The customer is a hobby brand that sells parts for radio-controlled cars and small robots, and has them made under contract. Its users strip the gears of their plastic servos. They want a standard-size metal gear hobby servo that drops into the models they already own. The brand expects to sell 500,000 a year.

**What it must do**
- Turn through 180 degrees on the usual 50 Hz pulse, and know its angle as soon as it is switched on.
- At 6 V: 375 degrees a second unloaded, and 1.08 N m at stall.
- Work on and off at 0.36 N m, which is 1.8 kg on a 20 mm horn, drawing no more than 5.4 W.
- Run from 4.8 to 7.2 V and never draw over 3 A, the limit of the receiver's pins.
- Survive a stall of a few seconds at any of those voltages, also at the end of its travel. Users do this all the time.
- Work in air from 0 to 55 °C.

**What it must fit**
- A panel opening of 41.5 x 20.5 mm, with four fixing points on 48.8 x 10 mm, through 4.5 mm holes for rubber bushes. The output axis lies 10.3 mm from the middle of that pattern.
- 30 mm of room below the panel's face and 18 mm above it, without the horn.
- Horns with a 25-tooth spline, 5.9 mm across, held by an M3 screw.
- Receiver pins 0.64 mm square at 2.54 mm pitch, at least 250 mm away. Users unplug it by the lead.
- No more than 65 g with its lead.
- A flat place on top for the brand's label, at least 9 x 13 mm.

**On our side**

We make small geared drives. Our gear hobs come in modules 0.3 and 0.4 only, and we cannot grind bores as small as 1.5 mm.

The designer's answer:

**Fitting 275 to 1 into a 20 mm case**

The panel opening leaves me a body of 40.8 x 20.0 mm, so about 17.6 mm inside 1.2 mm walls. The largest round motor that goes in is 17 mm across. One such brushed motor, 23 mm long over its bosses, runs at 17,200 rpm on 6 V and stalls at 6 mN m and 2.1 A. The output wants 375 degrees a second, or 62.5 rpm, so the ratio is 17,200 / 62.5 = 275. Lead and board take some of the voltage, so I count on 5.5 of the 6 mN m. With four meshes at about 0.92 each, 0.716 in all, the stall torque is 0.0055 x 275 x 0.716 = 1.08 N m, just what is asked.

Would three stages do? Each would need 6.5 to 1. A ten-tooth pinion then drives 65 teeth, which at module 0.3 is 19.5 mm across: too wide. Four stages average 4.1 to 1, and their wheels fit.

The motor could lie down, but it would then need a crown gear and leave only 15 mm of length for sensor and board. Standing at one end, shaft up, it leaves 21 mm, and the servo reaches 26.8 mm below the panel's face.

Four stages side by side would need 3 x 9.15 + 11 = 38.5 mm between the outer axes alone, plus half a motor and half a wheel, some 56 mm. So I fold the train. Three clusters run on two pins, and the end pin stands directly over the motor. This works only if the first three stages share one centre distance, so each pair adds up to 61 teeth: 10:51, 12:49 and 12:49 at module 0.3, on 9.15 mm. The last pair is 13:42 at module 0.4 on 11.0 mm. The total is 274.7.

**Teeth at stall**

At 1.08 N m the output wheel, 16.8 mm at its pitch circle, carries 2 x 1.08 / 0.0168 = 129 N. On a 3.6 mm face at module 0.4, with a form factor of 0.31, the roots see 129 / (3.6 x 0.4 x 0.31) = 290 MPa. Half-hard brass yields at about 310. Module 0.3 would give 385, which settles the coarser hob here.

The dished wheel before it carries 49 N. Its 1.9 mm face gives 49 / (1.9 x 0.3 x 0.31) = 277 MPa, and a 1.0 mm face would fail. The drum wheel sees only 13 N, so 1.0 mm is enough there.

Steel meets brass in every mesh. The three cluster pinions are case-hardened 16MnCr5, since each of their teeth works three or four times as often as a wheel tooth. They are turned, reamed, hobbed and hardened, and because we cannot grind their bores, these are reamed to 1.53 before hardening and gauged after it. The brass wheels are turned and hobbed. The first wheel is a flat steel disc, blanked and hobbed. Each cluster pinion's teeth run on into a serrated spigot, which presses 0.08 mm tight into its wheel.

The output gear is one piece of brass, from wheel to spline. Steel would give more margin, but brass flanks bed in against the hardened pinion. That margin is too thin for repeated stalls, so a stronger gear, probably of steel, must be worked out before release.

**Holding steel pins in a plastic case**

The case takes about 10.5 cm³ of material. In aluminium it would weigh 28 g instead of 11 and bring the servo from 55 to about 72 g, so it is moulded ABS. ABS shrinks little and evenly, which matters because the seats of the train must hold ±0.015 mm in size. Their steel is cut safe and tuned on the first shots.

A tub with a lid would bury either the motor or the gears. I use a middle case with a deck, open on both sides, and two covers. Four 1.7 x 30 screws run up from below and reach 5 mm into the top cover.

The centre pin carries 180 N at stall, as both of its heavy meshes push the same way. About 115 N of that goes to the upper end. A bare 1.5 mm pin in a 1.7 mm deep seat would press 115 / (1.5 x 1.7) = 45 MPa, where ABS yields. A brass bush 3.5 mm across brings it to 19 MPa. The end pin's upper seat sees about 40 N, or 20 MPa, and needs no bush.

The output turns in two 6 x 10 x 2.5 ball bearings. One sits in the cover under the spline. The other hides in the hollow underside of the wheel, on a spigot of the deck. There 1.8 mm of its 2.5 mm height lies within the toothed face. The teeth put 112 N on this lower bearing, and a 54 N pull on a 20 mm horn up to 39 more. A bearing of this size stands about 200 N at rest.

For the end stops, a hardened 1.5 mm pin goes through the output wheel at a radius of 6.5 mm, among teeth that never mesh. It meets cradles at 95 degrees either way. Stall gives 1.08 / 0.0065 = 166 N. The pin stands out of both faces, so that deck and cover share this. The deck's cradle takes 87 N, about 35 MPa. The push of the stops also lands on the lower bearing and, with the tooth force, brings it to an estimated 200 N, with nothing to spare.

**Knowing the angle**

Counting motor turns would need a search for zero at each switch-on. A potentiometer on the output axis knows its angle at once. It sits in a keyed pocket under the deck, and its shaft passes up through the spigot. Any play there would become play at the horn, so an acetal coupler in the output gear pinches the blade by 0.08 mm.

The board, 18.8 x 17.2 mm, lies beneath the potentiometer. It compares pulse and angle and drives the motor through an H-bridge. Two wires run to the motor and three to the potentiometer, these with a slack loop that lets the board swing out. Two more run to a thermal cut-out, 12 x 4.2 x 1.2 mm, which is glued to the motor's can in the free corner beside it. It breaks the supply to the whole board at 85 ± 5 °C, since ABS softens from about 90. The upper end leaves no margin, so a lower rating must be worked out. No wire crosses a moving joint. The three-core lead leaves through a soft grommet trapped in the lower seam, and ends in a bought socket.

**Putting it together**

The motor, with the cut-out already on its can, is glued in from below, then the potentiometer is screwed down, the lead and wires are soldered, and board, grommet and bottom cover follow. The case then stands upright. With a 1.5 ms pulse on the lead, the potentiometer's blade is turned until the motor stops: that is centre. Pins and clusters 1 and 2 drop in from above, greased. Next come the lower bearing and the output gear, still free to turn on its way onto the blade, then cluster 3 and the upper bearing, which slides on by hand. The top cover closes the train, and four screws hold the case together. Removing them opens it again for service, though the motor stays glued in.

**Against the brief**

- Travel and start-up: to be tested. The stops at ±95 leave room for 180 degrees, and the potentiometer gives the angle at once, but the board's circuit and program are not worked out here.
- Speed: **just missed**. 17,200 / 274.7 gives 376 degrees a second, with no slack for drag in the train or lost voltage. The motor must be wound faster for the same stall torque; how much is to be tested, and it costs current.
- Stall torque: 1.08 N m by calculation, with no slack, so to be tested.
- Working load: 1.8 x 9.81 x 0.02 = 0.35 N m, a third of stall, so the torque is there. With this motor I expect 0.9 A, or 5.4 W, right at the limit. The faster one goes just over it unless it also has less friction of its own; to be tested.
- Voltage and current: to be tested, from 4.8 V up, once the board's circuit is there. Left alone, the motor would stall at 2.1 x 7.2 / 6 = 2.5 A on 7.2 V, and the whole servo would draw up to 2.9 A, or briefly more in a sudden reversal. So the board limits this motor to 2.1 x 5.5 / 6 = 1.93 A, as in a stall at 6 V. With the same 0.4 A on top, the servo draws 2.3 A. The faster motor gets the slightly higher limit that gives the same torque.
- Stall at any voltage: to be tested. At 6 V the output teeth see 290 MPa against 310 and the lower bearing is at its limit on the end stops. Without the current limit, 7.2 V would give a fifth more torque, which can set the brass teeth, overloads that bearing at the stops, and brings the stop cradles to about 42 MPa, close to yield. A hard blow on the horn can still do the same, and at 55 °C ABS yields well below 45 MPa, so even 35 may set the cradles. A stronger output gear and lower bearing, and larger cradles, must be worked out before release. At 1.93 A the motor gives 6 x 1.93 / 2.1 = 5.5 mN m, no more than at 6 V. The limit's own scatter has no room here: at its lowest it misses the 1.08 N m. It must be set higher once those parts allow it. Then the stall at 7.2 V is to be tested with the limit at its highest, and the 1.08 N m with it at its lowest. A stall that goes on can set the case on fire. So when the output has stood still short of its angle for 3 s, with the motor at full drive or at its current limit, the board switches the motor off until the pulse asks for another angle. Holding the working load takes far less, so it doesn't count as a stall. The thermal cut-out backs this up, but the winding heats faster than the can: whether the cut-out alone opens in time is to be tested. Once either has tripped, the servo lets go of its load, and when the cut-out has cooled, it starts again by itself.
- 0 to 55 °C: **missed under the working load, and at 0 °C where the gear centres are at their closest**. Most of the 5.4 W stays in a closed case, and the working torque overheats the motor when it is held for many minutes, or in air at 55 °C. The cut-out may then open and let the load go. Light, short moves at 55 °C are to be tested. At 0 °C the ABS draws the gear centres in by about 0.01 mm more than the gears shrink. With their ±0.05 that exceeds the 0.055 that the backlash allows, so the teeth must be cut thinner. A question to the buyer: how long on, and how long off, at 55 °C? From that we must work out whether an aluminium middle case sheds enough heat within 65 g.
- Panel: met. The body is 40.8 x 20.0 and goes in tilted, cable end first. Hole pattern and output axis are as given.
- Room: met, 26.8 mm of 30 below the panel's face and 16.1 of 18 above.
- Horn: met, 25 teeth, 5.9 across, with an M3 thread 5 mm deep.
- Plug and lead: met in size, for 0.64 mm pins at 2.54, and about 300 mm long against 250. Pulling on the lead is to be tested, since only the grommet's squeeze relieves the solder joints; if it slips, the lead needs a clamp inside.
- Mass: met, 55 g of 65.
- Label: met, 10.2 x 15.4 mm on a flat pad, against 9 x 13.

Two more points stay open. The case has no gasket or shaft seal, so it is not for wet models: does the buyer need those? And the gear centres depend on moulded seats held closer than ordinary moulding gives. Trial runs must show that the moulds can do so for 500,000 a year, or the seats need metal inserts.

**Not yet safe to stall**

The current limit and the stall cut-off are still to be worked out in the board's circuit and program. Then they and the thermal cut-out must pass their tests before release. The faster motor, which the model that follows doesn't have, holds up the release too. So do the output gear, lower bearing, stop cradles, backlash and the cut-out's rating, until they are reworked, and the overheating under the working load, until the buyer has answered and the middle case is settled.

design.py (build123d, millimetres) builds the pieces and their assembly, and ends with product, the parts list, where each made piece names the folder of its shop programs. Its other words: bodies: what moves as one, the first standing still; joins: how the copies of a body hold; joints: a tree, each at 0 in the pose drawn; flexible: thin and springy; couples: gears, screws, belts and cables; cables: drawn only; order: each copy with the way it comes from, and how far; show: about six seconds of the product at work; in_place: wound, tied or threaded where it sits; yearly: how many are made in a year; spec: the ratings, loads, sizes and flows of such a product; drives: what moves each axis; tools: tool points with their payload; tolerances: datums, sizes and fits that matter, by piece. Part 1 of 2:

FILE: design.py
import functools
import math

from build123d import *


# Case. x runs to the output end; the servo stands on the heads of its screws.
CASE_L, CASE_W, CORNER_R = 40.8, 20.0, 1.3  # at the lower seam; tilted, cable end first, it enters a panel opening of 41.5 x 20.5
SEAM_Z, DECK_Z, SEAM_EDGE = 6.2, 26.4, 0.15
DRAFT = 0.5
WALL, RIB_T, PARTITION_T = 1.2, 1.1, 1.4
FIT, LEAD_IN, END_PLAY = 0.05, 0.3, 0.2
SCREW_X, SCREW_Y, SCREW_Z = 18.2, 7.8, 1.4
SCREW_D, SCREW_HEAD_D, SCREW_HEAD_H = 1.7, 3.2, SCREW_Z
SCREW_L, SCREW_CLEAR, SCREW_PILOT, POST_R = 30, 1.9, 1.3, 2.1

# Axes
OUTPUT_X, LAST_CENTRES, CENTRES = 10.3, 11.0, 9.15
CENTRE_X = OUTPUT_X - LAST_CENTRES
END_X = CENTRE_X - CENTRES  # the end pin, and the motor under it
TRAVEL = 90
PIN_D, PIN_TOP = 1.5, 10.1  # above the deck
CENTRE_PIN_L, END_PIN_L = 12, 8  # at the longest, since their seats are blind
PIN_BORE, PIN_CLEAR = 1.52, 1.7  # both pins are shut in between deck and cover
BUSH_D, BUSH_L, BUSH_GRIP, BUSH_PROUD, BUSH_BOSS_D = 3.5, 1.8, 0.05, 0.1, 5.7  # at each end of the centre pin, which bears 180 N at stall
GEAR_PLAY = 0.15  # along each axis
SEAT_POSITION, SEAT_BAND, FACE_PLACE = 0.05, [-0.015, 0.015], 0.04  # moulded seats of the gear train; their steel is cut safe and tuned on the first shots

# Bottom cover, heights from the floor
UNDERSIDE, BOTTOM_H = 0.3, SEAM_Z
BEVEL_W, BEVEL_H = 1.5, 2.1
RECESS_D = 4.3
DIMPLE_D, DIMPLE_H, GATE_D = 2.4, 0.3, 1.0
TONGUE_T, TONGUE_H, TONGUE_LONG, TONGUE_SHORT = 0.5, 0.6, 31.0, 10.0

# Middle case, most heights from the deck
MIDDLE_H = DECK_Z - SEAM_Z
LIP_T, LIP_H, LIP_GAP = 1.1, 1.0, 7.0
PARTITION_FOOT, POCKET_H = 3.3, 3.5
LEDGE_XS, LEDGE_Y = (0.5, OUTPUT_X), 7.4
END_POST_D, END_POST_H, CHAMBER_H = 7.4, 4.3, 1.6
SPIGOT_H, PEDESTAL_D, WING_H, WING_W = 4.3, 7.0, 1.5, 13.0
DECK_STOP_H, DECK_STOP_L = 2.5, 4.0
WHEEL_ROOM_R, WHEEL_SINK, PIN_BOSS_D = 7.95, 0.2, 4.0  # the deck is sunk under the first wheel, and post and shoulder are cut away beside it

# Top cover, heights from the deck
SKIRT_T, ROOF_T = 1.1, 1.1
SHOULDER_H, STEP_H, HOOD_H, PAD_H = 8.4, 9.8, 10.6, 11.0
HOOD_X, HOOD_W, HOOD_R = -13.7, 17.8, 9.6
STEP_X, STEP_R = -11.0, 5.6
PAD_X, NOSE_R, NOSE_H = -1.7, 2.1, 10.9
BOSS_D, BOSS_H, CROWN_D, CROWN_H, SHAFT_HOLE_D = 13.2, 11.9, 11.0, 12.5, 6.6
EDGE_R, TAB_EDGE_R = 0.4, 0.25
TAB_L, TAB_W, TAB_Z, TAB_T, TAB_R = 54.0, 18.4, 0.4, 2.4, 1.2
MOUNT_L, MOUNT_W, MOUNT_D, MOUNT_SLOT = 48.8, 10.0, 4.5, 2.8  # standard-size servo mount
TAB_RIB_T, TAB_RIB_H, TAB_RIB_SLOPE = 1.3, 1.5, 80
LABEL_L, LABEL_W, LABEL_T, LABEL_R = 10.2, 15.4, 0.1, 0.3
LABEL_X = (HOOD_X + PAD_X) / 2
PILOT_H = 6.0
THRUST_H = 0.25  # the end pin's boss ends in a hub, and stands this much further off the dished wheel's teeth
STOP_ANGLE, STOP_FOOT, STOP_Y, STOP_T, STOP_L = TRAVEL + 5, 6.65, 5.15, 2.4, 8.0

# Gears: module, teeth, profile shift; 275 to 1 in all
PRESSURE_ANGLE, BACKLASH = 20, 0.02
MOTOR_PINION = (0.3, 10, 0.4)
FIRST_WHEEL = (0.3, 51, -0.4)
SMALL_PINION = (0.3, 12, 0.35)
BRASS_WHEEL = (0.3, 49, -0.35)
LAST_PINION = (0.4, 13, 0.3)
OUTPUT_WHEEL = (0.4, 42, -0.3)
BREAK = 0.15
SMALL_SEAT_D, LAST_SEAT_D, GRIP = 3.5, 5.0, 0.08  # the wheels' bores and their press fit
HUB_D, HUB_H = 3.0, 0.2
CLUSTER_BORE = PIN_D + 0.03  # reamed; it runs in grease

# Gear train, heights from the deck
FIRST_Z, FIRST_T = 0, 1.0
FIRST_FOOT = BUSH_PROUD - WHEEL_SINK  # the first pinion stands on the lower bush
DRUM_Z, DRUM_T, DRUM_D, DRUM_TOP = 1.4, 1.0, 10.0, 5.9
DRUM_BORE, DRUM_WEB = 8.0, 1.1
THIRD_Z = 2.5  # the last pinion's teeth cover the output wheel's whole face
DISH_Z, DISH_T, DISH_D, DISH_DEPTH = 6.6, 1.9, 12.2, 0.9
STUB_H = 0.25  # the last pinion's hub, above the dish's floor
SECOND_TOP, THIRD_TOP = DISH_Z + DISH_T, DISH_Z + DISH_T - DISH_DEPTH + STUB_H
BUSH_ZS = (FIRST_FOOT - BUSH_L, THIRD_TOP + GEAR_PLAY)
MOTOR_PINION_Z, MOTOR_PINION_L, MOTOR_PINION_BORE = -1.2, 2.5, 1.45

# Output gear, heights from its underside
BEARING_BORE, BEARING_D, BEARING_W = 6.0, 10.0, 2.5  # MR106 ball bearing
RING_T, BALL_D, BALLS = 0.55, 1.2, 10
JOURNAL_D, HOLLOW_D = BEARING_BORE - 0.01, BEARING_D + 0.01  # in brass and in the case alike: each ring slides on by hand, up to a shoulder
OUTPUT_Z = 2.0  # above the deck
COLLAR_D, COLLAR_H, OUTPUT_T = 11.0, 0.7, 3.6
RELIEF_D, RELIEF_H = 8.5, 0.2  # clears the inner ring of each bearing
SHAFT_D, SHAFT_TOP, JOURNAL_TOP, UNDERCUT_D = 6.5, 6.8, 10.6, 5.2
SPLINE_D, SPLINE_ROOT, SPLINE_TEETH, SPLINE_L, SPLINE_TOP = 5.9, 5.3, 25, 3.2, 14.5  # 25T servo spline
SPLINE_CHAMFER = 0.5
HORN_THREAD, HORN_MOUTH = 3.0, 3.8  # M3 horn screw
HORN_DEPTH, HORN_DRILL, HORN_DRILL_DEPTH = 5.0, 2.5, 6.5
SLOT_W, SLOT_L, SLOT_DEPTH = 3.4, 5.5, 2.8  # for the coupler
STOP_PIN_D, STOP_PIN_L, STOP_PIN_R = PIN_D, END_PIN_L, 6.5  # a plain pin, the same as the end pin
STOP_PIN_BORE = STOP_PIN_D - 0.02  # reamed; a light press, since the lower bearing's seat lies close beside it
STOP_PIN_Z = 0.7  # above the deck: the pin stands out of both faces of the wheel

# Coupler: four ribs pinch the potentiometer's blade, so that the wiper follows the output without play
COUPLER_GRIP, COUPLER_SLOT_W, COUPLER_SLOT_L, COUPLER_MOUTH = 0.09, 1.6, 3.1, 0.5
COUPLER_L = 4.7  # over two flats, which leave room for the gate's mark
PINCH, PINCH_R, PINCH_PITCH = 0.08, 0.4, 1.6

# Motor, from its front face
MOTOR_D, MOTOR_L, MOTOR_BOSS_D, MOTOR_NOSE, MOTOR_TAIL = 17.0, 20.5, 4.5, 1.2, 1.3
MOTOR_Z, MOTOR_SEAT_D, MOTOR_SHAFT_D, MOTOR_BORE = -2.7, 7.4, 1.5, MOTOR_BOSS_D + 0.02
TAG_Y, TAG_H = 5.5, 1.3

# Thermal cut-out, in the corner between the motor's can, the side wall and the partition; both leads leave its foot
CUTOUT_L, CUTOUT_W, CUTOUT_T, CUTOUT_PITCH = 12.0, 4.2, 1.2, 2.0
CUTOUT_AT = Location((END_X, 0, 9.8), (0, 0, 45))

# Potentiometer, from its front face
POT_D, POT_H, POT_SHAFT_D, POT_KEY_W, POT_KEY_R = 13.0, 5.0, 3.0, 4.0, 7.8
POT_FLATS, POT_TAG_X, POT_TAG_DROP, POT_PITCH = 1.47, 3.6, 1.2, 2.0
POT_GUIDE_D = POT_SHAFT_D + 0.15  # at its mouth; it narrows upward and centres the shaft in the spigot
POT_SCREW_R, POT_SCREW_ANGLE, POT_SCREW_L, POT_WASHER_D = 8.4, 140, 5, 5.5
POT_NIP = 0.2  # the body stands proud of the screw's boss, so that the head clamps it first
POT_SCREW_AT = (OUTPUT_X + POT_SCREW_R * math.cos(math.radians(POT_SCREW_ANGLE)), POT_SCREW_R * math.sin(math.radians(POT_SCREW_ANGLE)))

# Control board, from the middle of its underside
BOARD_X, BOARD_Z = 9.5, 9.4
BOARD_L, BOARD_W, BOARD_T, BOARD_CUT, WIRE_HOLE = 18.8, 17.2, 1.0, 4.6, 0.9
LEAD_PADS = [(3.6, y) for y in (-2.0, 0, 2.0)]  # ground, supply, signal
POT_PADS = [(7.9, y) for y in (-POT_PITCH, 0, POT_PITCH)]
MOTOR_PADS = [(-6.0, 0), (-8.0, 0)]
CUTOUT_PADS = [(-6.0, 4.6), (-6.0, 6.4)]

# Lead, grommet and plug
CORE_D = 1.3
MOTOR_WIRE_D, POT_WIRE_D = 1.0, 0.8
POT_SLACK = 7.0  # lets the board swing out of the case, clear of the potentiometer's screw
GROMMET_Z, GROMMET_W, GROMMET_H, GROMMET_OUT, GROMMET_R = 5.2, 6.4, 3.8, 2.4, 0.9
NECK_W, NECK_H, FLANGE_T = 5.3, 2.8, 1.2
SQUEEZE = 0.15  # the notch on the grommet's neck, and the grommet on the lead
PLUG_L, PLUG_W, PLUG_T, PLUG_PITCH = 14.5, 7.6, 2.5, 2.54  # JR servo socket, for 0.64 square pins
PLUG_NOSE, PLUG_WINDOW, PLUG_LATCH, PLUG_STEP = 3.6, 2.0, 3.4, 0.15
CONTACT_W, CONTACT_L = 1.6, 11.5
PLUG_AT = Location((-7.6, -39.2, 2.3), (-15, -12.5, 20))

# The lead, folded into a hank: the way of its middle core, and the side on which the orange one lies as it turns over
HANK = [(29.5, -2, 6), (31.5, -8.5, 6), (30, -16, 4.5), (30.5, -20.5, 2.5), (35, -22.5, 1.7),
        (44, -21.5, 1.0), (49.5, -21.5, 4), (44.5, -22, 7.7), (35, -22.5, 6),
        (28, -21.5, 7.2), (19, -21.5, 10), (13.5, -22, 6.5), (17.5, -23, 1.5), (26.5, -25, 3), (35, -26.5, 4),
        (45, -28.5, 2.5), (50.5, -28.5, 7), (46, -28, 12), (40.5, -27, 9), (35, -26.5, 6),
        (28.5, -25.5, 9), (21, -26, 12), (15.5, -28, 8), (19, -30, 2.5), (26.5, -28.5, 2.5), (35, -26.5, 2),
        (45.5, -25, 1.0), (50.5, -25, 4.5), (46, -25, 8.5), (40.5, -24, 5.5), (35, -22.5, 3.8),
        (28, -24.5, 1.2), (20, -28, 0.9), (12.5, -31.5, 2.5)]
LEAD_TWIST = [(0.6, 0.8, 0.2), (0.8, 0, 0.6), (0.5, 0, 0.9), (-0.3, -0.4, 0.8), (0, -1, 0.2), (0, -1, 0)]
HANK_W, HANK_H, HANK_R, TIE_W, TIE_T, TWIST_L = 8.4, 5.8, 1.8, 1.8, 1.0, 4.0
TIE_AT = Location((35, -24.5, HANK_H / 2 + TIE_T), (0, 0, 0))

UP = (Align.CENTER, Align.CENTER, Align.MIN)
DOWN = (Align.CENTER, Align.CENTER, Align.MAX)
CORNERS = [(sx * SCREW_X, sy * SCREW_Y) for sx in (-1, 1) for sy in (-1, 1)]


def lean(height):
    return height * math.tan(math.radians(DRAFT))


def polar(radius, angle):
    return radius * math.cos(angle), radius * math.sin(angle)


def at_height(edges, z):
    return [e for e in edges if abs(e.bounding_box().min.Z - z) < 1e-3 and abs(e.bounding_box().max.Z - z) < 1e-3]


def drafted(sketch, root, tip, edge=0, widen=False):
    """The sketch at height root, extruded up or down to height tip, narrowing or widening by the mould's draft; edge rounds its end."""
    way = 1 if tip > root else -1
    with BuildPart() as prism:
        for face in sketch.faces():
            with BuildPart():
                extrude(Pos(0, 0, root) * face, abs(tip - root), dir=(0, 0, way))
                draft(faces().filter_by(Axis.Z, reverse=True), Plane((0, 0, root), z_dir=(0, 0, way)), -DRAFT if widen else DRAFT)
                if edge:
                    fillet(at_height(edges(), tip), edge)
    return prism.part


def outline(inset):
    """The case's outline at the lower seam, moved in by inset."""
    with BuildSketch() as plan:
        RectangleRounded(CASE_L - 2 * inset, CASE_W - 2 * inset, max(CORNER_R - inset, 0.4))
    return plan.sketch


def disc(x, diameter):
    with BuildSketch() as plan:
        with Locations((x, 0)):
            Circle(diameter / 2)
    return plan.sketch


def corner_posts(inset):
    """Fills the four corners round the screws, out to inset from the outline."""
    with BuildSketch() as posts:
        with GridLocations(2 * (SCREW_X + POST_R), 2 * (SCREW_Y + POST_R), 2, 2):
            RectangleRounded(4 * POST_R, 4 * POST_R, POST_R)
        add(outline(inset), mode=Mode.INTERSECT)
    return posts.sketch


def ledges(thickness, reach):
    """Four ribs along the side walls that grip the board's edges, out to y = reach."""
    with BuildSketch() as ribs:
        with Locations(*[(x, side * (LEDGE_Y + reach) / 2) for x in LEDGE_XS for side in (-1, 1)]):
            Rectangle(thickness, reach - LEDGE_Y)
    return ribs.sketch


def grommet_notch(z):
    with BuildSketch(Plane.YZ.offset(CASE_L / 2 - 1.5 * WALL)) as notch:
        with Locations((0, z)):
            Rectangle(NECK_W, NECK_H)
    return notch.sketch


def tip_d(gear):
    module, teeth, shift = gear
    return module * (teeth + 2 + 2 * shift)


def root_d(gear):
    module, teeth, shift = gear
    return module * (teeth - 2.5 + 2 * shift)


@functools.cache
def tooth_gaps(gear):
    """What the hob takes from a blank: a ring with the gaps between involute teeth, the first tooth on +x."""
    module, teeth, shift = gear
    alpha, pitch = math.radians(PRESSURE_ANGLE), 2 * math.pi / teeth
    base, root, rim = module * teeth / 2 * math.cos(alpha), root_d(gear) / 2, tip_d(gear) / 2 + 0.02
    involute = lambda a: math.tan(a) - a
    half_gap = lambda r: (math.pi / 2 - 2 * shift * math.tan(alpha) + BACKLASH / module) / teeth - involute(alpha) + involute(math.acos(min(base / r, 1)))
    foot = root + 0.35 * module  # where the flank runs into the root's fillet
    radii = [foot + (rim - foot) * f for f in (0, 0.15, 0.35, 0.65, 1)]
    with BuildLine() as gap:
        for side in (-1, 1):
            flank = [polar(r, side * half_gap(r)) for r in radii]
            Spline(*flank)
            if side < 0:
                Line(flank[-1], polar(rim, half_gap(rim) - pitch))
        Spline(polar(foot, -half_gap(foot)), (root, 0), polar(foot, half_gap(foot)), tangents=[(-1, 0.15), (1, 0.15)], tangent_scalars=[1.4, 1.4])
    edges = [edge.rotate(Axis.Z, (k + 0.5) * 360 / teeth) for k in range(teeth) for edge in gap.edges()]
    return Face(Wire.make_circle(rim + 1), [Wire(edges)])


def half_section(points):
    """The half section of a round piece, from (diameter, z) corners."""
    with BuildSketch(Plane.XZ) as section:
        with BuildLine():
            Polyline(*[(d / 2, z) for d, z in points], close=True)
        make_face()
    return section.sketch


def rim(gear, low, high):
    """The corners of a gear blank's rim, upward, with both edges broken."""
    d = tip_d(gear)
    return [(d - 2 * BREAK, low), (d, low + BREAK), (d, high - BREAK), (d - 2 * BREAK, high)]


def make_bottom_cover():
    floor = UNDERSIDE + WALL
    with BuildPart() as cover:
        add(drafted(outline(0), BOTTOM_H, BEVEL_H))
        loft([Pos(0, 0, BEVEL_H) * outline(lean(BOTTOM_H - BEVEL_H)), Pos(0, 0, UNDERSIDE) * outline(BEVEL_W)], ruled=True)
        # the hollow follows the bevel, and steps over the screws' recesses
        with BuildPart(mode=Mode.SUBTRACT):
            knee = BEVEL_H + WALL / 3
            add(drafted(outline(WALL), BOTTOM_H, knee))
            loft([Pos(0, 0, knee) * outline(WALL + lean(BOTTOM_H - knee)), Pos(0, 0, floor) * outline(WALL + BEVEL_W * (knee - floor) / (BEVEL_H - UNDERSIDE))], ruled=True)
            for corner in CORNERS:
                add(drafted(Pos(*corner) * disc(0, RECESS_D + 2 * RIB_T), floor, SCREW_Z + WALL), mode=Mode.SUBTRACT)
        add(drafted(corner_posts(WALL / 2), SCREW_Z + WALL, BOTTOM_H))
        # tongues that enter the middle case
        with BuildSketch(mode=Mode.PRIVATE) as tongues:
            Rectangle(TONGUE_LONG - 2 * FIT, CASE_W - 2 * (WALL - TONGUE_T + FIT))
            Rectangle(CASE_L - 2 * (WALL - TONGUE_T + FIT), TONGUE_SHORT - 2 * FIT)
            add(outline(WALL), mode=Mode.SUBTRACT)
        add(drafted(tongues.sketch, BOTTOM_H, BOTTOM_H + TONGUE_H - 0.1))
        # ring under the motor's end cap
        ring_top = DECK_Z + MOTOR_Z - MOTOR_L - END_PLAY
        add(drafted(disc(END_X, MOTOR_BOSS_D + 0.4 + 2 * RIB_T), floor, ring_top))
        add(drafted(disc(END_X, MOTOR_BOSS_D + 0.4), ring_top, floor), mode=Mode.SUBTRACT)
        # posts that hold the board on its ledges
        add(drafted(ledges(PARTITION_T, CASE_W / 2 - WALL + LEAD_IN), floor, BOTTOM_H))
        add(drafted(ledges(WALL, CASE_W / 2 - WALL - 0.05), BOTTOM_H, BOARD_Z - END_PLAY))
        # screw holes, and the recesses for the heads
        with Locations(*CORNERS):
            Cone(SCREW_CLEAR / 2, SCREW_CLEAR / 2 + lean(BOTTOM_H), BOTTOM_H, align=UP, mode=Mode.SUBTRACT)
            Cone(RECESS_D / 2 + 0.05, RECESS_D / 2, SCREW_Z, align=UP, mode=Mode.SUBTRACT)
        # dimple round the gate
        with Locations((0, 0, UNDERSIDE)):
            Cone(DIMPLE_D / 2, DIMPLE_D / 2 - DIMPLE_H, DIMPLE_H, align=UP, mode=Mode.SUBTRACT)
            Cylinder(GATE_D / 2, DIMPLE_H, align=UP)
        extrude(grommet_notch(GROMMET_Z), 2 * WALL, mode=Mode.SUBTRACT)
        extrude(grommet_notch(BOTTOM_H), 2 * WALL, mode=Mode.SUBTRACT)
    return cover.part


def wheel_room():
    """What the first wheel needs above the middle case's deck."""
    return drafted(disc(CENTRE_X, 2 * (WHEEL_ROOM_R + lean(END_POST_H))), MIDDLE_H + END_POST_H, MIDDLE_H - WHEEL_SINK)


def stop_face():
    """The x of the stops' faces, just behind the stop pin's centre at the end of its way."""
    return OUTPUT_X + STOP_PIN_R * math.cos(math.radians(STOP_ANGLE)) - LEAD_IN


def cradles():
    """The stop pin at both ends of its way."""
    with BuildSketch() as pins:
        with Locations((OUTPUT_X, 0)), Locations(*[polar(STOP_PIN_R, math.radians(side * STOP_ANGLE)) for side in (-1, 1)]):
            Circle(STOP_PIN_D / 2)
    return pins.sketch


def make_middle_case():
    deck, ceiling = MIDDLE_H, MIDDLE_H - WALL
    lip = lean(MIDDLE_H) + SKIRT_T + FIT
    with BuildPart() as case:
        add(drafted(outline(0), 0, deck))
        chamfer(at_height(case.edges(), 0) + at_height(case.edges(), deck), SEAM_EDGE)  # both seams show as fine grooves
        add(drafted(outline(WALL), 0, ceiling), mode=Mode.SUBTRACT)
        add(drafted(corner_posts(WALL / 2), ceiling, 0))
        # rebates for the bottom cover's tongues
        with BuildSketch():
            Rectangle(TONGUE_LONG, CASE_W - 2 * (WALL - TONGUE_T))
            Rectangle(CASE_L - 2 * (WALL - TONGUE_T), TONGUE_SHORT)
        extrude(amount=TONGUE_H, mode=Mode.SUBTRACT)
        extrude(grommet_notch(GROMMET_Z - SEAM_Z), 2 * WALL, mode=Mode.SUBTRACT)
        # partition beside the motor, and the board's ledges
        with BuildSketch(mode=Mode.PRIVATE) as partition:
            with Locations((END_X + MOTOR_D / 2 + 2 * FIT + PARTITION_T / 2, 0)):
                Rectangle(PARTITION_T, CASE_W - WALL)
        add(drafted(partition.sketch, ceiling, PARTITION_FOOT))
        add(drafted(ledges(PARTITION_T, CASE_W / 2 - WALL / 2), ceiling, BOARD_Z + BOARD_T - SEAM_Z))
        # motor seat, and the boss under the centre pin
        with BuildSketch(mode=Mode.PRIVATE) as seat:
            with Locations((END_X, 0)):
                Circle(MOTOR_SEAT_D / 2)
                Rectangle(RIB_T, CASE_W - WALL)
                Rectangle(2 * CENTRES + WALL, RIB_T)
            add(disc(CENTRE_X, BUSH_BOSS_D))
        add(drafted(seat.sketch, ceiling, deck + MOTOR_Z))
        # keyed pocket for the potentiometer, and the boss for its screw
        add(drafted(disc(OUTPUT_X, POT_D + 2 * WALL), ceiling, ceiling - POCKET_H))
        add(drafted(Pos(*POT_SCREW_AT) * disc(0, 2 * POST_R), ceiling, ceiling - POT_H + POT_NIP))
        with BuildSketch(mode=Mode.PRIVATE) as pocket:
            with Locations((OUTPUT_X, 0)):
                Circle(POT_D / 2 + 0.1)
                Rectangle(POT_KEY_R + 0.2, POT_KEY_W + 0.15, align=(Align.MAX, Align.CENTER))
        add(drafted(pocket.sketch, ceiling - POT_H, ceiling), mode=Mode.SUBTRACT)
        add(drafted(Pos(*POT_SCREW_AT) * disc(0, SCREW_PILOT + 0.05), ceiling - POT_H, ceiling + 0.5), mode=Mode.SUBTRACT)
        # lip for the top cover, open at the screws and beside the first wheel
        with BuildSketch(mode=Mode.PRIVATE) as lips:
            Rectangle(2 * (SCREW_X - POST_R - 0.1), CASE_W - 2 * lip)
            Rectangle(CASE_L - 2 * lip, 2 * (SCREW_Y - POST_R - 0.1))
            Rectangle(CASE_L - 2 * (lip + LIP_T), CASE_W - 2 * (lip + LIP_T), mode=Mode.SUBTRACT)
            with Locations((CENTRE_X, 0)):
                Rectangle(LIP_GAP, CASE_W, mode=Mode.SUBTRACT)
        add(drafted(lips.sketch, deck, deck + LIP_H, edge=LEAD_IN))
        # spigot for the lower bearing, with its shoulder and wings
        with BuildSketch(mode=Mode.PRIVATE) as wings:
            add(disc(CENTRE_X, 2 * (WHEEL_ROOM_R + WALL)))
            with Locations((OUTPUT_X, 0)):
                Rectangle(LAST_CENTRES, WING_W, mode=Mode.INTERSECT)
        add(drafted(wings.sketch, deck, deck + WING_H))
        add(drafted(disc(OUTPUT_X, PEDESTAL_D), deck, deck + OUTPUT_Z))
        with Locations((OUTPUT_X, 0, deck)):
            Cylinder(JOURNAL_D / 2, SPIGOT_H, align=UP)
        chamfer(at_height(case.edges(), deck + SPIGOT_H), LEAD_IN)
        # two stops for the stop pin's lower end
        with BuildSketch(mode=Mode.PRIVATE) as stops:
            with Locations((stop_face(), 0)):
                Rectangle(DECK_STOP_L, CASE_W - 2 * (lip + LIP_T / 2), align=(Align.MAX, Align.CENTER))
                Rectangle(2 * DECK_STOP_L, 2 * STOP_Y, mode=Mode.SUBTRACT)
            add(disc(OUTPUT_X, COLLAR_D + 2 * END_PLAY), mode=Mode.SUBTRACT)
            add(cradles(), mode=Mode.SUBTRACT)
        add(drafted(stops.sketch, deck, deck + DECK_STOP_H))
        # post for the end pin, over the motor's pinion
        add(drafted(disc(END_X, END_POST_D), deck, deck + END_POST_H, edge=LEAD_IN))
        add(wheel_room(), mode=Mode.SUBTRACT)
        # seat for the motor's nose, and the chamber for its pinion
        with Locations((END_X, 0, deck + MOTOR_Z)):
            Cylinder(MOTOR_BORE / 2, MOTOR_NOSE, align=UP, mode=Mode.SUBTRACT)
            Cone(MOTOR_BORE / 2 + LEAD_IN, MOTOR_BORE / 2, LEAD_IN, align=UP, mode=Mode.SUBTRACT)
        add(drafted(disc(END_X, MOTOR_BORE), deck + MOTOR_Z + MOTOR_NOSE, deck + CHAMBER_H), mode=Mode.SUBTRACT)
        # guide for the potentiometer's shaft
        add(drafted(disc(OUTPUT_X, POT_GUIDE_D), ceiling, deck + SPIGOT_H), mode=Mode.SUBTRACT)
        with Locations((OUTPUT_X, 0, ceiling)):
            Cone(POT_GUIDE_D / 2 + LEAD_IN, POT_SHAFT_D / 2, LEAD_IN, align=UP, mode=Mode.SUBTRACT)
        # seats for the centre pin's bush and for the end pin
        for x, diameter, foot, mouth in ((CENTRE_X, BUSH_D - BUSH_GRIP, BUSH_ZS[0], -WHEEL_SINK), (END_X, PIN_BORE, PIN_TOP - END_PIN_L, END_POST_H)):
            with Locations((x, 0, deck + mouth)):
                Cylinder(diameter / 2, mouth - foot, align=DOWN, mode=Mode.SUBTRACT)
                Cone(diameter / 2, diameter / 2 + 0.1, BREAK, align=DOWN, mode=Mode.SUBTRACT)
        # screw holes, cored from both ends
        with Locations(*[(x, y, deck / 2) for x, y in CORNERS]):
            Cone(SCREW_CLEAR / 2, SCREW_CLEAR / 2 + lean(deck / 2), deck / 2, align=UP, mode=Mode.SUBTRACT)
            Cone(SCREW_CLEAR / 2 + lean(deck / 2), SCREW_CLEAR / 2, deck / 2, align=DOWN, mode=Mode.SUBTRACT)
    return case.part


def hood_outline(start, inset):
    """The gear hood from x = start round the output, moved in by inset."""
    with BuildSketch() as plan:
        with Locations((OUTPUT_X, 0)):
            Rectangle(OUTPUT_X - start - inset, HOOD_W - 2 * inset, align=(Align.MAX, Align.CENTER))
            Circle(HOOD_R - inset)
        fillet(plan.vertices().group_by(Axis.X)[1], 3.0)
    return plan.sketch


def make_top_cover():
    skirt = lean(MIDDLE_H)
    ceiling, roof = SHOULDER_H - ROOF_T, HOOD_H - ROOF_T
    seat_top = OUTPUT_Z + SHAFT_TOP + BEARING_W + GEAR_PLAY
    with BuildPart() as cover:
        add(drafted(outline(skirt), 0, SHOULDER_H, edge=0.6))
        # gear hood, label pad, and the half-rounds over the two pins
        add(drafted(hood_outline(PAD_X - 2, 0), ceiling, HOOD_H, edge=EDGE_R))
        with BuildSketch(mode=Mode.PRIVATE) as pad:
            with Locations((LABEL_X, 0)):
                RectangleRounded(PAD_X - HOOD_X, HOOD_W, 0.6)
        add(drafted(pad.sketch, ceiling, PAD_H, edge=LEAD_IN))
        add(drafted(disc(STEP_X, 2 * STEP_R), ceiling, STEP_H, edge=LEAD_IN))
        add(drafted(disc(PAD_X, 2 * NOSE_R), roof, NOSE_H, edge=0.2))
        with BuildSketch(Plane.XY.offset(PAD_H)):
            with Locations((LABEL_X, 0)):
                RectangleRounded(LABEL_L + 0.2, LABEL_W + 0.2, LABEL_R)
        extrude(amount=-LABEL_T, mode=Mode.SUBTRACT)
        # stepped boss round the output
        add(drafted(disc(OUTPUT_X, BOSS_D), roof, BOSS_H, edge=LEAD_IN))
        add(drafted(disc(OUTPUT_X, CROWN_D), roof, CROWN_H, edge=LEAD_IN))
        # slotted tabs and their ribs
        with BuildSketch(mode=Mode.PRIVATE) as tabs:
            RectangleRounded(TAB_L, TAB_W, TAB_R)
            with GridLocations(MOUNT_L, MOUNT_W, 2, 2):
                Circle(MOUNT_D / 2, mode=Mode.SUBTRACT)
            with GridLocations(TAB_L, MOUNT_W, 2, 2):
                Rectangle(TAB_L - MOUNT_L, MOUNT_SLOT, mode=Mode.SUBTRACT)
            fillet([v for v in tabs.vertices() if abs(v.X) > MOUNT_L / 2 and abs(abs(abs(v.Y) - MOUNT_W / 2) - MOUNT_SLOT / 2) < 1e-3], LEAD_IN)
        add(drafted(tabs.sketch, TAB_Z, TAB_Z + TAB_T, edge=TAB_EDGE_R))
        with BuildPart():
            for plane, base, slope, mode in ((Plane.XZ, TAB_L - 0.6, math.degrees(math.atan2(TAB_RIB_H, (TAB_L - CASE_L) / 2)), Mode.ADD), (Plane.YZ, TAB_RIB_T, TAB_RIB_SLOPE, Mode.INTERSECT)):
                with BuildSketch(plane), Locations((0, TAB_Z + TAB_T)):
                    Trapezoid(base, TAB_RIB_H, slope, align=(Align.CENTER, Align.MIN))
                extrude(amount=TAB_L, both=True, mode=mode)
        # the room for the gears
        add(drafted(outline(skirt + SKIRT_T), 0, ceiling, edge=LEAD_IN), mode=Mode.SUBTRACT)
        add(drafted(disc(OUTPUT_X, tip_d(OUTPUT_WHEEL) + 0.45), 0, ceiling - 0.5), mode=Mode.SUBTRACT)  # relief for the output wheel
        add(drafted(hood_outline(HOOD_X, SKIRT_T), ceiling, roof), mode=Mode.SUBTRACT)
        add(drafted(disc(STEP_X, 2 * (STEP_R - ROOF_T)), ceiling, STEP_H - ROOF_T), mode=Mode.SUBTRACT)
        # screw posts
        add(drafted(corner_posts(skirt + SKIRT_T / 2), ceiling, 0))
        with Locations(*CORNERS):
            Cone(SCREW_PILOT / 2 + lean(PILOT_H), SCREW_PILOT / 2, PILOT_H, align=UP, mode=Mode.SUBTRACT)
            Cone(SCREW_CLEAR / 2, SCREW_PILOT / 2, LEAD_IN, align=UP, mode=Mode.SUBTRACT)
        # two stops that cradle the stop pin's upper end, buttressed on the hood's wall and tied to the skirt
        face, wall = stop_face(), HOOD_W / 2 - SKIRT_T
        for root, back in ((roof, HOOD_W / 2 - END_PLAY), (ceiling, CASE_W / 2 - SKIRT_T / 2)):
            with BuildSketch(mode=Mode.PRIVATE) as stops:
                Polygon((face, STOP_Y), (face, back), (face - STOP_L, back), (face - STOP_L, wall - 0.1), (face - STOP_T, STOP_Y), align=None)
                mirror(about=Plane.XZ)
                add(cradles(), mode=Mode.SUBTRACT)
            add(drafted(stops.sketch, STOP_FOOT, root, widen=True))
        # sockets for the centre pin's bush, which stands proud of its own, and for the end pin
        add(drafted(disc(END_X, PIN_BOSS_D), roof, SECOND_TOP + GEAR_PLAY + THRUST_H))
        for x, boss, diameter, foot, top in ((CENTRE_X, BUSH_BOSS_D, BUSH_D - BUSH_GRIP, BUSH_ZS[1] + BUSH_PROUD, BUSH_ZS[1] + BUSH_L),
                                             (END_X, HUB_D, PIN_BORE, SECOND_TOP + GEAR_PLAY, PIN_TOP + END_PLAY)):
            add(drafted(disc(x, boss), roof, foot))
            with Locations((x, 0, foot)):
                Cylinder(diameter / 2, top - foot, align=UP, mode=Mode.SUBTRACT)
                Cone(diameter / 2 + BREAK, diameter / 2, BREAK, align=UP, mode=Mode.SUBTRACT)
        with Locations((CENTRE_X, 0, PIN_TOP + END_PLAY)):
            Cylinder(PIN_CLEAR / 2, BUSH_L, align=DOWN, mode=Mode.SUBTRACT)
        # seat for the upper bearing
        with Locations((OUTPUT_X, 0, roof)):
            Cylinder(HOLLOW_D / 2, seat_top - roof, align=UP, mode=Mode.SUBTRACT)
            Cone(HOLLOW_D / 2 + LEAD_IN, HOLLOW_D / 2, LEAD_IN, align=UP, mode=Mode.SUBTRACT)
            Cylinder(RELIEF_D / 2, seat_top + BREAK - roof, align=UP, mode=Mode.SUBTRACT)
            Cylinder(SHAFT_HOLE_D / 2, CROWN_H - roof, align=UP, mode=Mode.SUBTRACT)
    return cover.part


def make_label():
    with BuildPart() as label:
        with BuildSketch():
            RectangleRounded(LABEL_L, LABEL_W, LABEL_R)
        extrude(amount=LABEL_T)
    return label.part


def spline_corners():
    """The spline's teeth, whose tips run out just past the turned diameter."""
    tooth = ((SPLINE_D / 2 + 0.02, -0.1), (SPLINE_D / 2 + 0.02, 0.1), (SPLINE_ROOT / 2, 0.43), (SPLINE_ROOT / 2, 0.57))
    return [polar(r, (k + share) * 2 * math.pi / SPLINE_TEETH) for k in range(SPLINE_TEETH) for r, share in tooth]


def make_output_gear():
    wheel_top, spline_foot, hollow = COLLAR_H + OUTPUT_T, SPLINE_TOP - SPLINE_L, BEARING_W + RELIEF_H
    with BuildPart() as gear:
        revolve(half_section([
            (0, hollow), (RELIEF_D, hollow), (RELIEF_D, BEARING_W), (HOLLOW_D, BEARING_W), (HOLLOW_D, LEAD_IN), (HOLLOW_D + LEAD_IN, 0),
            (COLLAR_D, 0), (COLLAR_D, COLLAR_H), *rim(OUTPUT_WHEEL, COLLAR_H, wheel_top), (SHAFT_D, wheel_top), (SHAFT_D, SHAFT_TOP),
            (JOURNAL_D, SHAFT_TOP), (JOURNAL_D, JOURNAL_TOP - LEAD_IN), (JOURNAL_D - BREAK, JOURNAL_TOP), (UNDERCUT_D, JOURNAL_TOP), (UNDERCUT_D, spline_foot),
            (SPLINE_D, spline_foot), (SPLINE_D, SPLINE_TOP - SPLINE_CHAMFER), (SPLINE_D - 2 * SPLINE_CHAMFER, SPLINE_TOP), (0, SPLINE_TOP)]), Axis.Z)
        extrude(tooth_gaps(OUTPUT_WHEEL), wheel_top, dir=(0, 0, 1), mode=Mode.SUBTRACT)
        with BuildSketch(Plane.XY.offset(spline_foot)):
            Circle(SPLINE_D)
            Polygon(*spline_corners(), align=None, mode=Mode.SUBTRACT)
        extrude(amount=SPLINE_L, mode=Mode.SUBTRACT)
        # M3 for the horn screw
        point = HORN_DRILL / 2 / math.tan(math.radians(59))
        revolve(half_section([
            (0, SPLINE_TOP), (HORN_MOUTH, SPLINE_TOP), (HORN_THREAD, SPLINE_TOP - (HORN_MOUTH - HORN_THREAD) / 2), (HORN_THREAD, SPLINE_TOP - HORN_DEPTH),
            (HORN_DRILL, SPLINE_TOP - HORN_DEPTH), (HORN_DRILL, SPLINE_TOP - HORN_DRILL_DEPTH), (0, SPLINE_TOP - HORN_DRILL_DEPTH - point)]), Axis.Z, mode=Mode.SUBTRACT)
        # slot for the coupler
        with BuildSketch(Plane.XY.offset(hollow)):
            SlotOverall(SLOT_L, SLOT_W)
        extrude(amount=SLOT_DEPTH, mode=Mode.SUBTRACT)
        with Locations((STOP_PIN_R, 0)):
            Cylinder(STOP_PIN_BORE / 2, wheel_top, align=UP, mode=Mode.SUBTRACT)  # for the stop pin, among teeth that never mesh
    return gear.part


def make_potentiometer_coupler():
    """Alike at both ends: either may face the potentiometer."""
    with BuildPart() as coupler:
        with BuildSketch():
            SlotOverall(SLOT_L + COUPLER_GRIP, SLOT_W + COUPLER_GRIP)
            Rectangle(COUPLER_L, SLOT_L, mode=Mode.INTERSECT)
        extrude(amount=SLOT_DEPTH)
        chamfer(coupler.faces().filter_by(Axis.Z).edges(), BREAK)
        with BuildSketch():
            Circle(COUPLER_SLOT_L / 2)
            Rectangle(COUPLER_SLOT_L, COUPLER_SLOT_W, mode=Mode.INTERSECT)
            with GridLocations(PINCH_PITCH, POT_FLATS - PINCH + 2 * PINCH_R, 2, 2):
                Circle(PINCH_R, mode=Mode.SUBTRACT)
        extrude(amount=SLOT_DEPTH, mode=Mode.SUBTRACT)
        with BuildPart(mode=Mode.SUBTRACT):  # funnels for the blade
            with BuildSketch():
                RectangleRounded(COUPLER_SLOT_L + LEAD_IN, COUPLER_SLOT_W + LEAD_IN, 0.6)
            extrude(amount=COUPLER_MOUTH, taper=32)
            mirror(about=Plane.XY.offset(SLOT_DEPTH / 2))
    return coupler.part


def make_pin_bush():
    with BuildPart() as bush:
        revolve(half_section([
            (PIN_BORE, BREAK), (PIN_BORE + 2 * BREAK, 0), (BUSH_D - 2 * BREAK, 0), (BUSH_D, BREAK),
            (BUSH_D, BUSH_L - BREAK), (BUSH_D - 2 * BREAK, BUSH_L), (PIN_BORE + 2 * BREAK, BUSH_L), (PIN_BORE, BUSH_L - BREAK)]), Axis.Z)
    return bush.part


def make_first_wheel():
    with BuildPart() as wheel:
        with BuildSketch():
            Circle(tip_d(FIRST_WHEEL) / 2)
            Circle(SMALL_SEAT_D / 2, mode=Mode.SUBTRACT)
        extrude(amount=FIRST_T)
        extrude(tooth_gaps(FIRST_WHEEL), FIRST_T, dir=(0, 0, 1), mode=Mode.SUBTRACT)
    return wheel.part


def make_drum_wheel():
    top, web = DRUM_TOP - DRUM_Z, DRUM_TOP - DRUM_Z - DRUM_WEB
    with BuildPart() as wheel:
        revolve(half_section([
            (DRUM_BORE, 0), *rim(BRASS_WHEEL, 0, DRUM_T), (DRUM_D, DRUM_T), (DRUM_D, top - LEAD_IN), (DRUM_D - 2 * LEAD_IN, top),
            (SMALL_SEAT_D + 2 * BREAK, top), (SMALL_SEAT_D, top - BREAK), (SMALL_SEAT_D, web), (DRUM_BORE, web)]), Axis.Z)
        extrude(tooth_gaps(BRASS_WHEEL), DRUM_T, dir=(0, 0, 1), mode=Mode.SUBTRACT)
    return wheel.part


def make_dished_wheel():
    floor = DISH_T - DISH_DEPTH
    with BuildPart() as wheel:
        revolve(half_section([
            (LAST_SEAT_D, 0), *rim(BRASS_WHEEL, 0, DISH_T), (DISH_D + 2 * BREAK, DISH_T), (DISH_D, DISH_T - BREAK),
            (DISH_D, floor), (LAST_SEAT_D, floor)]), Axis.Z)
        extrude(tooth_gaps(BRASS_WHEEL), DISH_T, dir=(0, 0, 1), mode=Mode.SUBTRACT)
    return wheel.part


def small_pinion(spigot, length):
    """A pinion whose teeth are turned down to a serrated spigot at the foot"""
    seat, tip = SMALL_SEAT_D + GRIP, tip_d(SMALL_PINION)
    with BuildPart() as pinion:
        revolve(half_section([
            (CLUSTER_BORE, BREAK), (CLUSTER_BORE + 2 * BREAK, 0), (HUB_D, 0), (seat, LEAD_IN), (seat, spigot), (tip, spigot), (tip, length - BREAK), (tip - 2 * BREAK, length), (CLUSTER_BORE, length)]), Axis.Z)
        extrude(tooth_gaps(SMALL_PINION), length, dir=(0, 0, 1), mode=Mode.SUBTRACT)
    return pinion.part


def make_first_pinion():
    return small_pinion(FIRST_Z + FIRST_T - FIRST_FOOT, THIRD_Z - FIRST_FOOT)


def make_second_pinion():
    return small_pinion(DRUM_TOP - END_POST_H, SECOND_TOP - END_POST_H)


def make_third_pinion():
    """The last pinion. The hob runs through its spigot, so the steel centre in the dish has a serrated rim"""
    seat, tip = LAST_SEAT_D + GRIP, tip_d(LAST_PINION)
    shoulder, top = DISH_Z - THIRD_Z, THIRD_TOP - THIRD_Z
    floor = top - STUB_H
    with BuildPart() as pinion:
        revolve(half_section([
            (CLUSTER_BORE, 0), (HUB_D, 0), (HUB_D, HUB_H), (tip - 2 * BREAK, HUB_H), (tip, HUB_H + BREAK), (tip, shoulder), (seat, shoulder), (seat, floor - BREAK),
            (seat - BREAK, floor), (HUB_D + 2 * STUB_H, floor), (HUB_D, top), (CLUSTER_BORE + 2 * BREAK, top), (CLUSTER_BORE, top - BREAK)]), Axis.Z)
        extrude(tooth_gaps(LAST_PINION), floor, dir=(0, 0, 1), mode=Mode.SUBTRACT)
    return pinion.part


def make_motor_pinion():
    with BuildPart() as pinion:
        revolve(half_section([(MOTOR_PINION_BORE, BREAK), (MOTOR_PINION_BORE + 2 * BREAK, 0), *rim(MOTOR_PINION, 0, MOTOR_PINION_L), (MOTOR_PINION_BORE, MOTOR_PINION_L)]), Axis.Z)
        extrude(tooth_gaps(MOTOR_PINION), MOTOR_PINION_L, dir=(0, 0, 1), mode=Mode.SUBTRACT)
    return pinion.part


def make_grommet():
    """x = 0 is the case's outer face."""
    with BuildPart() as grommet:
        with BuildSketch(Plane.YZ):
            RectangleRounded(GROMMET_W, GROMMET_H, GROMMET_R)
        extrude(amount=GROMMET_OUT, taper=5)
        fillet(grommet.faces().sort_by(Axis.X)[-1].edges(), LEAD_IN)
        with BuildSketch(Plane.YZ):
            Rectangle(NECK_W, NECK_H + SQUEEZE)
        extrude(amount=-WALL - 0.05)
        with BuildSketch(Plane.YZ.offset(-WALL - 0.05)):
            RectangleRounded(GROMMET_W, GROMMET_H, GROMMET_R)
        extrude(amount=-FLANGE_T)
        with BuildSketch(Plane.YZ):
            SlotOverall(3 * CORE_D, CORE_D - SQUEEZE)
        extrude(amount=GROMMET_OUT + WALL, both=True, mode=Mode.SUBTRACT)
    return grommet.part


def make_control_board():
    with BuildPart() as board:
        with BuildSketch() as plan:
            Rectangle(BOARD_L, BOARD_W)
            chamfer(plan.vertices().group_by(Axis.X)[-1], BOARD_CUT)
            with Locations(*LEAD_PADS, *POT_PADS, *MOTOR_PADS, *CUTOUT_PADS):
                Circle(WIRE_HOLE / 2, mode=Mode.SUBTRACT)
        extrude(amount=BOARD_T)
    return board.part


def make_pin(diameter, length):
    with BuildPart() as pin:
        Cylinder(diameter / 2, length, align=UP)
        chamfer(pin.edges().filter_by(GeomType.CIRCLE), BREAK)
    return pin.part


def make_centre_pin():
    return make_pin(PIN_D, CENTRE_PIN_L)


def make_end_pin():
    return make_pin(PIN_D, END_PIN_L)


def make_stop_pin():
    return make_pin(STOP_PIN_D, STOP_PIN_L)


def tapping_screw(length, washer_d=0):
    with BuildPart() as screw:
        revolve(half_section([(0, -length), (0.3, -length), (SCREW_D, 0.8 * SCREW_D - length), (SCREW_D, 0), (SCREW_HEAD_D, 0), (SCREW_HEAD_D, SCREW_HEAD_H), (0, SCREW_HEAD_H)]), Axis.Z)
        fillet(at_height(screw.edges(), SCREW_HEAD_H), 0.7)
        if washer_d:
            Cylinder(washer_d / 2, 0.4, align=UP)
        with BuildSketch(Plane.XY.offset(SCREW_HEAD_H)):  # cross recess PH0
            Rectangle(2.1, 0.5)
            Rectangle(0.5, 2.1)
        extrude(amount=-0.9, mode=Mode.SUBTRACT)
        with Locations((0, 0, SCREW_HEAD_H)):
            Cone(0.2, 0.7, 0.9, align=DOWN, mode=Mode.SUBTRACT)
    return screw.part


def make_case_screw():
    return tapping_screw(SCREW_L)


def make_potentiometer_screw():
    return tapping_screw(POT_SCREW_L, POT_WASHER_D)


def bearing_ring(inside, outside):
    with BuildPart() as ring:
        with BuildSketch(Plane.XZ) as section:
            with Locations(((inside + outside) / 4, BEARING_W / 2)):
                Rectangle((outside - inside) / 2, BEARING_W)
            chamfer(section.vertices(), 0.1)
            with Locations(((BEARING_BORE + BEARING_D) / 4, BEARING_W / 2)):
                Circle(BALL_D / 2 + 0.01, mode=Mode.SUBTRACT)
        revolve(axis=Axis.Z)
    return ring.part


def make_bearing_inner_ring():
    return bearing_ring(BEARING_BORE, BEARING_BORE + 2 * RING_T)


def make_bearing_outer_ring():
    track = (BEARING_BORE + BEARING_D) / 4
    with BuildPart() as ring:
        add(bearing_ring(BEARING_D - 2 * RING_T, BEARING_D))
        with BuildSketch(Plane.XY.offset(BEARING_W / 2)):
            Circle(track + BALL_D / 2 + 0.1)
            Circle(track - 0.3, mode=Mode.SUBTRACT)
        extrude(amount=0.15, both=True)
        with Locations((0, 0, BEARING_W / 2)), PolarLocations(track, BALLS, start_angle=180 / BALLS):
            Sphere(BALL_D / 2)
    return ring.part

def make_motor():
    with BuildPart() as motor:
        Cylinder(MOTOR_D / 2, MOTOR_L, align=DOWN)
        fillet(at_height(motor.edges(), 0), 0.8)
        Cylinder(MOTOR_BOSS_D / 2, MOTOR_NOSE, align=UP)
        with Locations((0, 0, -MOTOR_L)):
            Cylinder(MOTOR_BOSS_D / 2, MOTOR_TAIL, align=DOWN)
            with GridLocations(0, 2 * TAG_Y, 1, 2):
                Box(0.3, 1.6, TAG_H, align=DOWN)  # solder tags
        fillet(at_height(motor.edges().filter_by(GeomType.CIRCLE), -MOTOR_L - MOTOR_TAIL), 0.6)
        with Locations((0, 0, MOTOR_NOSE)):
            Cylinder(MOTOR_SHAFT_D / 2 + 0.01, MOTOR_L + MOTOR_NOSE + 1, align=DOWN, mode=Mode.SUBTRACT)
    return motor.part


def make_motor_shaft():
    with BuildPart() as shaft:
        with Locations((0, 0, -MOTOR_L - 0.95)):
            Cylinder(MOTOR_SHAFT_D / 2, MOTOR_L + 0.95 + MOTOR_PINION_Z + MOTOR_PINION_L - MOTOR_Z, align=UP)
        chamfer(shaft.edges().group_by(Axis.Z)[-1], BREAK)
    return shaft.part


def make_thermal_cutout():
    """In its sleeve, with the bed of glue that follows the motor's can; the z axis is the motor's."""
    with BuildPart() as cutout:
        with Locations((MOTOR_D / 2 + CUTOUT_T, 0, 0)):
            Box(CUTOUT_T + 0.4, CUTOUT_W, CUTOUT_L, align=(Align.MAX, Align.CENTER, Align.MIN))
        Cylinder(MOTOR_D / 2 + 0.01, CUTOUT_L, align=UP, mode=Mode.SUBTRACT)
    return cutout.part


def make_potentiometer():
    with BuildPart() as body:
        with BuildSketch():
            Circle(POT_D / 2)
            Rectangle(POT_KEY_R, POT_KEY_W, align=(Align.MAX, Align.CENTER))
        extrude(amount=-POT_H)
        chamfer(at_height(body.edges(), 0), LEAD_IN)
        with Locations((POT_TAG_X, 0, -POT_H)), GridLocations(0, POT_PITCH, 1, 3):
            Box(0.3, 1.2, POT_TAG_DROP + 0.5, align=DOWN)  # solder tags, the wiper's in the middle
        Cylinder(POT_SHAFT_D / 2 + 0.02, POT_H - 1, align=DOWN, mode=Mode.SUBTRACT)
    return body.part


def make_potentiometer_shaft():
    blade = WALL + OUTPUT_Z + BEARING_W + RELIEF_H - LEAD_IN
    with BuildPart() as shaft:
        with Locations((0, 0, 1.05 - POT_H)):
            Cylinder(POT_SHAFT_D / 2, blade + POT_H - 1.05, align=UP)
        with BuildSketch(Plane.XY.offset(blade)):
            Circle(POT_SHAFT_D / 2)
            Rectangle(POT_SHAFT_D, POT_FLATS, mode=Mode.INTERSECT)
        extrude(amount=SLOT_DEPTH)
        chamfer(shaft.edges().group_by(Axis.Z)[-1], LEAD_IN)
    return shaft.part


def make_plug_housing():
    """The mouth is at x = 0, the latches look up."""
    rear = PLUG_NOSE + PLUG_WINDOW + PLUG_LATCH
    with BuildPart() as plug:
        with BuildSketch(Plane.YZ) as section:
            Rectangle(PLUG_W, PLUG_T)
            chamfer(section.vertices().group_by(Axis.Y)[0], 0.4)  # the keyed edges
        extrude(amount=rear)
        with BuildSketch(Plane.YZ.offset(rear)):
            with Locations((0, -PLUG_STEP / 2)):
                Rectangle(PLUG_W + 2 * PLUG_STEP, PLUG_T + PLUG_STEP)
        extrude(amount=PLUG_L - rear)
        with BuildSketch(Plane.YZ.offset(1.0)):
            with GridLocations(PLUG_PITCH, 0, 3, 1):
                Rectangle(CONTACT_W + 0.05, CONTACT_W + 0.05)
        extrude(amount=PLUG_L, mode=Mode.SUBTRACT)
        with BuildSketch(Plane.YZ):
            with GridLocations(PLUG_PITCH, 0, 3, 1):
                Rectangle(1.4, 1.4)
        extrude(amount=1.0, taper=15, mode=Mode.SUBTRACT)
        with BuildSketch():
            with Locations((PLUG_NOSE + PLUG_WINDOW / 2, 0)), GridLocations(0, PLUG_PITCH, 1, 3):
                Rectangle(PLUG_WINDOW, CONTACT_W + 0.3)
            with Locations((rear - PLUG_LATCH / 2, 0)), GridLocations(0, PLUG_PITCH, 1, 3), GridLocations(0, CONTACT_W, 1, 2):
                Rectangle(PLUG_LATCH, 0.3)
        extrude(amount=PLUG_T, mode=Mode.SUBTRACT)
    return plug.part


def make_plug_contact():
    """A square socket with its crimp barrel; the mouth is at x = 0."""
    box = PLUG_NOSE + PLUG_WINDOW - 1.1
    with BuildPart() as contact:
        with BuildSketch(Plane.YZ):
            RectangleRounded(CONTACT_W, CONTACT_W, 0.3)
        extrude(amount=box)
        with BuildSketch(Plane.YZ.offset(box)):
            Circle(CONTACT_W / 2 - 0.05)
        extrude(amount=CONTACT_L - box)
        with BuildSketch(Plane.YZ):
            Rectangle(0.64, 0.64)
        extrude(amount=box + 1.5, mode=Mode.SUBTRACT)
        with BuildSketch(Plane.YZ.offset(CONTACT_L)):
            Circle(CORE_D / 2)
        extrude(amount=-2.0, mode=Mode.SUBTRACT)
    return contact.part


def make_twist_tie():
    """Coated wire, wound once round the hank, whose strands run along x; its ends are twisted together behind."""
    with BuildPart() as tie:
        with BuildSketch(Plane.YZ):
            RectangleRounded(HANK_W + 2 * TIE_T, HANK_H + 2 * TIE_T, HANK_R + TIE_T)
            RectangleRounded(HANK_W, HANK_H, HANK_R, mode=Mode.SUBTRACT)
        extrude(amount=TIE_W / 2, both=True)
        fillet(tie.faces().filter_by(Axis.X).edges(), 0.4)
        knot = Vector(0.5, HANK_W / 2 + TIE_T, HANK_H / 2 - HANK_R)
        with BuildSketch(Plane(knot, x_dir=(0, 1, 0), z_dir=(1, 0, 0)), mode=Mode.PRIVATE) as ends:
            SlotOverall(TIE_W, 1.5 * TIE_T)
        add(Solid.extrude_linear_with_rotation(ends.sketch.face(), knot, (-TWIST_L, 0, 0), 300))
    return tie.part


def lead_core(k):
    """Core k (-1 brown, 0 red, 1 orange) from its pad through the grommet and the hank to its contact."""
    pad_x, pad_y = LEAD_PADS[k + 1]
    rear = PLUG_AT * Pos(PLUG_L, -k * PLUG_PITCH, 0)
    into_plug = (PLUG_AT * Pos(-1, 0, 0)).position - PLUG_AT.position
    way = [Vector(CASE_L / 2 + GROMMET_OUT, 0, GROMMET_Z), *map(Vector, HANK), (PLUG_AT * Pos(PLUG_L, 0, 0)).position]
    points = [((BOARD_X + pad_x, pad_y, BOARD_Z), (0, 0, -1)), ((CASE_L / 2 - WALL - FLANGE_T - 0.5, k * CORE_D, GROMMET_Z), (1, 0, 0)),
              (way[0] + Vector(0, k * CORE_D, 0), (1, 0, 0))]
    for i, (before, here, after) in enumerate(zip(way, way[1:], way[2:])):
        along = ((here - before).normalized() + (after - here).normalized()).normalized()
        side = Vector(LEAD_TWIST[min(i, len(LEAD_TWIST) - 1)])
        points.append((here + (side - along * side.dot(along)).normalized() * k * CORE_D, along))
    points += [(rear.position, into_plug), (rear.position + into_plug * (PLUG_L - CONTACT_L), into_plug)]
    return [["case", list(Vector(at)), list(Vector(along))] for at, along in points]


def motor_wire(side):
    pad_x, pad_y = MOTOR_PADS[side > 0]
    z = DECK_Z + MOTOR_Z - MOTOR_L - TAG_H + MOTOR_WIRE_D / 2
    return [["case", [BOARD_X + pad_x, pad_y, BOARD_Z], [0, 0, -1]], ["case", [CENTRE_X - 3, side * (TAG_Y - 1), z], [-1, side * 0.3, 0]],
            ["case", [END_X + 0.15, side * TAG_Y, z], [-1, 0, 0]]]


def cutout_wire(side):
    """Under the partition's foot, from the board to the cut-out."""
    pad_x, pad_y = CUTOUT_PADS[side > 0]
    foot = CUTOUT_AT * Pos(MOTOR_D / 2 + CUTOUT_T / 2, side * CUTOUT_PITCH / 2, 0)
    return [["case", [BOARD_X + pad_x, pad_y, BOARD_Z], [0, 0, -1]], ["case", [0.3, pad_y, BOARD_Z - 3], [-1, 0, 0]],
            ["case", list(foot.position), [0, 0, 1]]]


def potentiometer_wire(k):
    pad_x, pad_y = POT_PADS[k]
    tag, top, loop = OUTPUT_X + POT_TAG_X - 0.15, DECK_Z - WALL - POT_H - POT_TAG_DROP, 3.5 * POT_WIRE_D
    drop = top - 2 * loop - BOARD_Z - BOARD_T
    back = tag - POT_SLACK
    return [["case", [tag, pad_y, top], [-1, 0, 0]], ["case", [back, pad_y, top], [-1, 0, 0]], ["case", [back - loop, pad_y, top - loop], [0, 0, -1]],
            ["case", [back, pad_y, top - 2 * loop], [1, 0, 0]], ["case", [BOARD_X + pad_x - drop, pad_y, top - 2 * loop], [1, 0, 0]],
            ["case", [BOARD_X + pad_x, pad_y, BOARD_Z + BOARD_T], [0, 0, -1]]]


def on_axis(x, height, gear=None):
    """A place on one of the axes, above the deck; with a gear, turned half a tooth into mesh."""
    return Location((x, 0, DECK_Z + height), (0, 0, 180 / gear[1] if gear else 0))
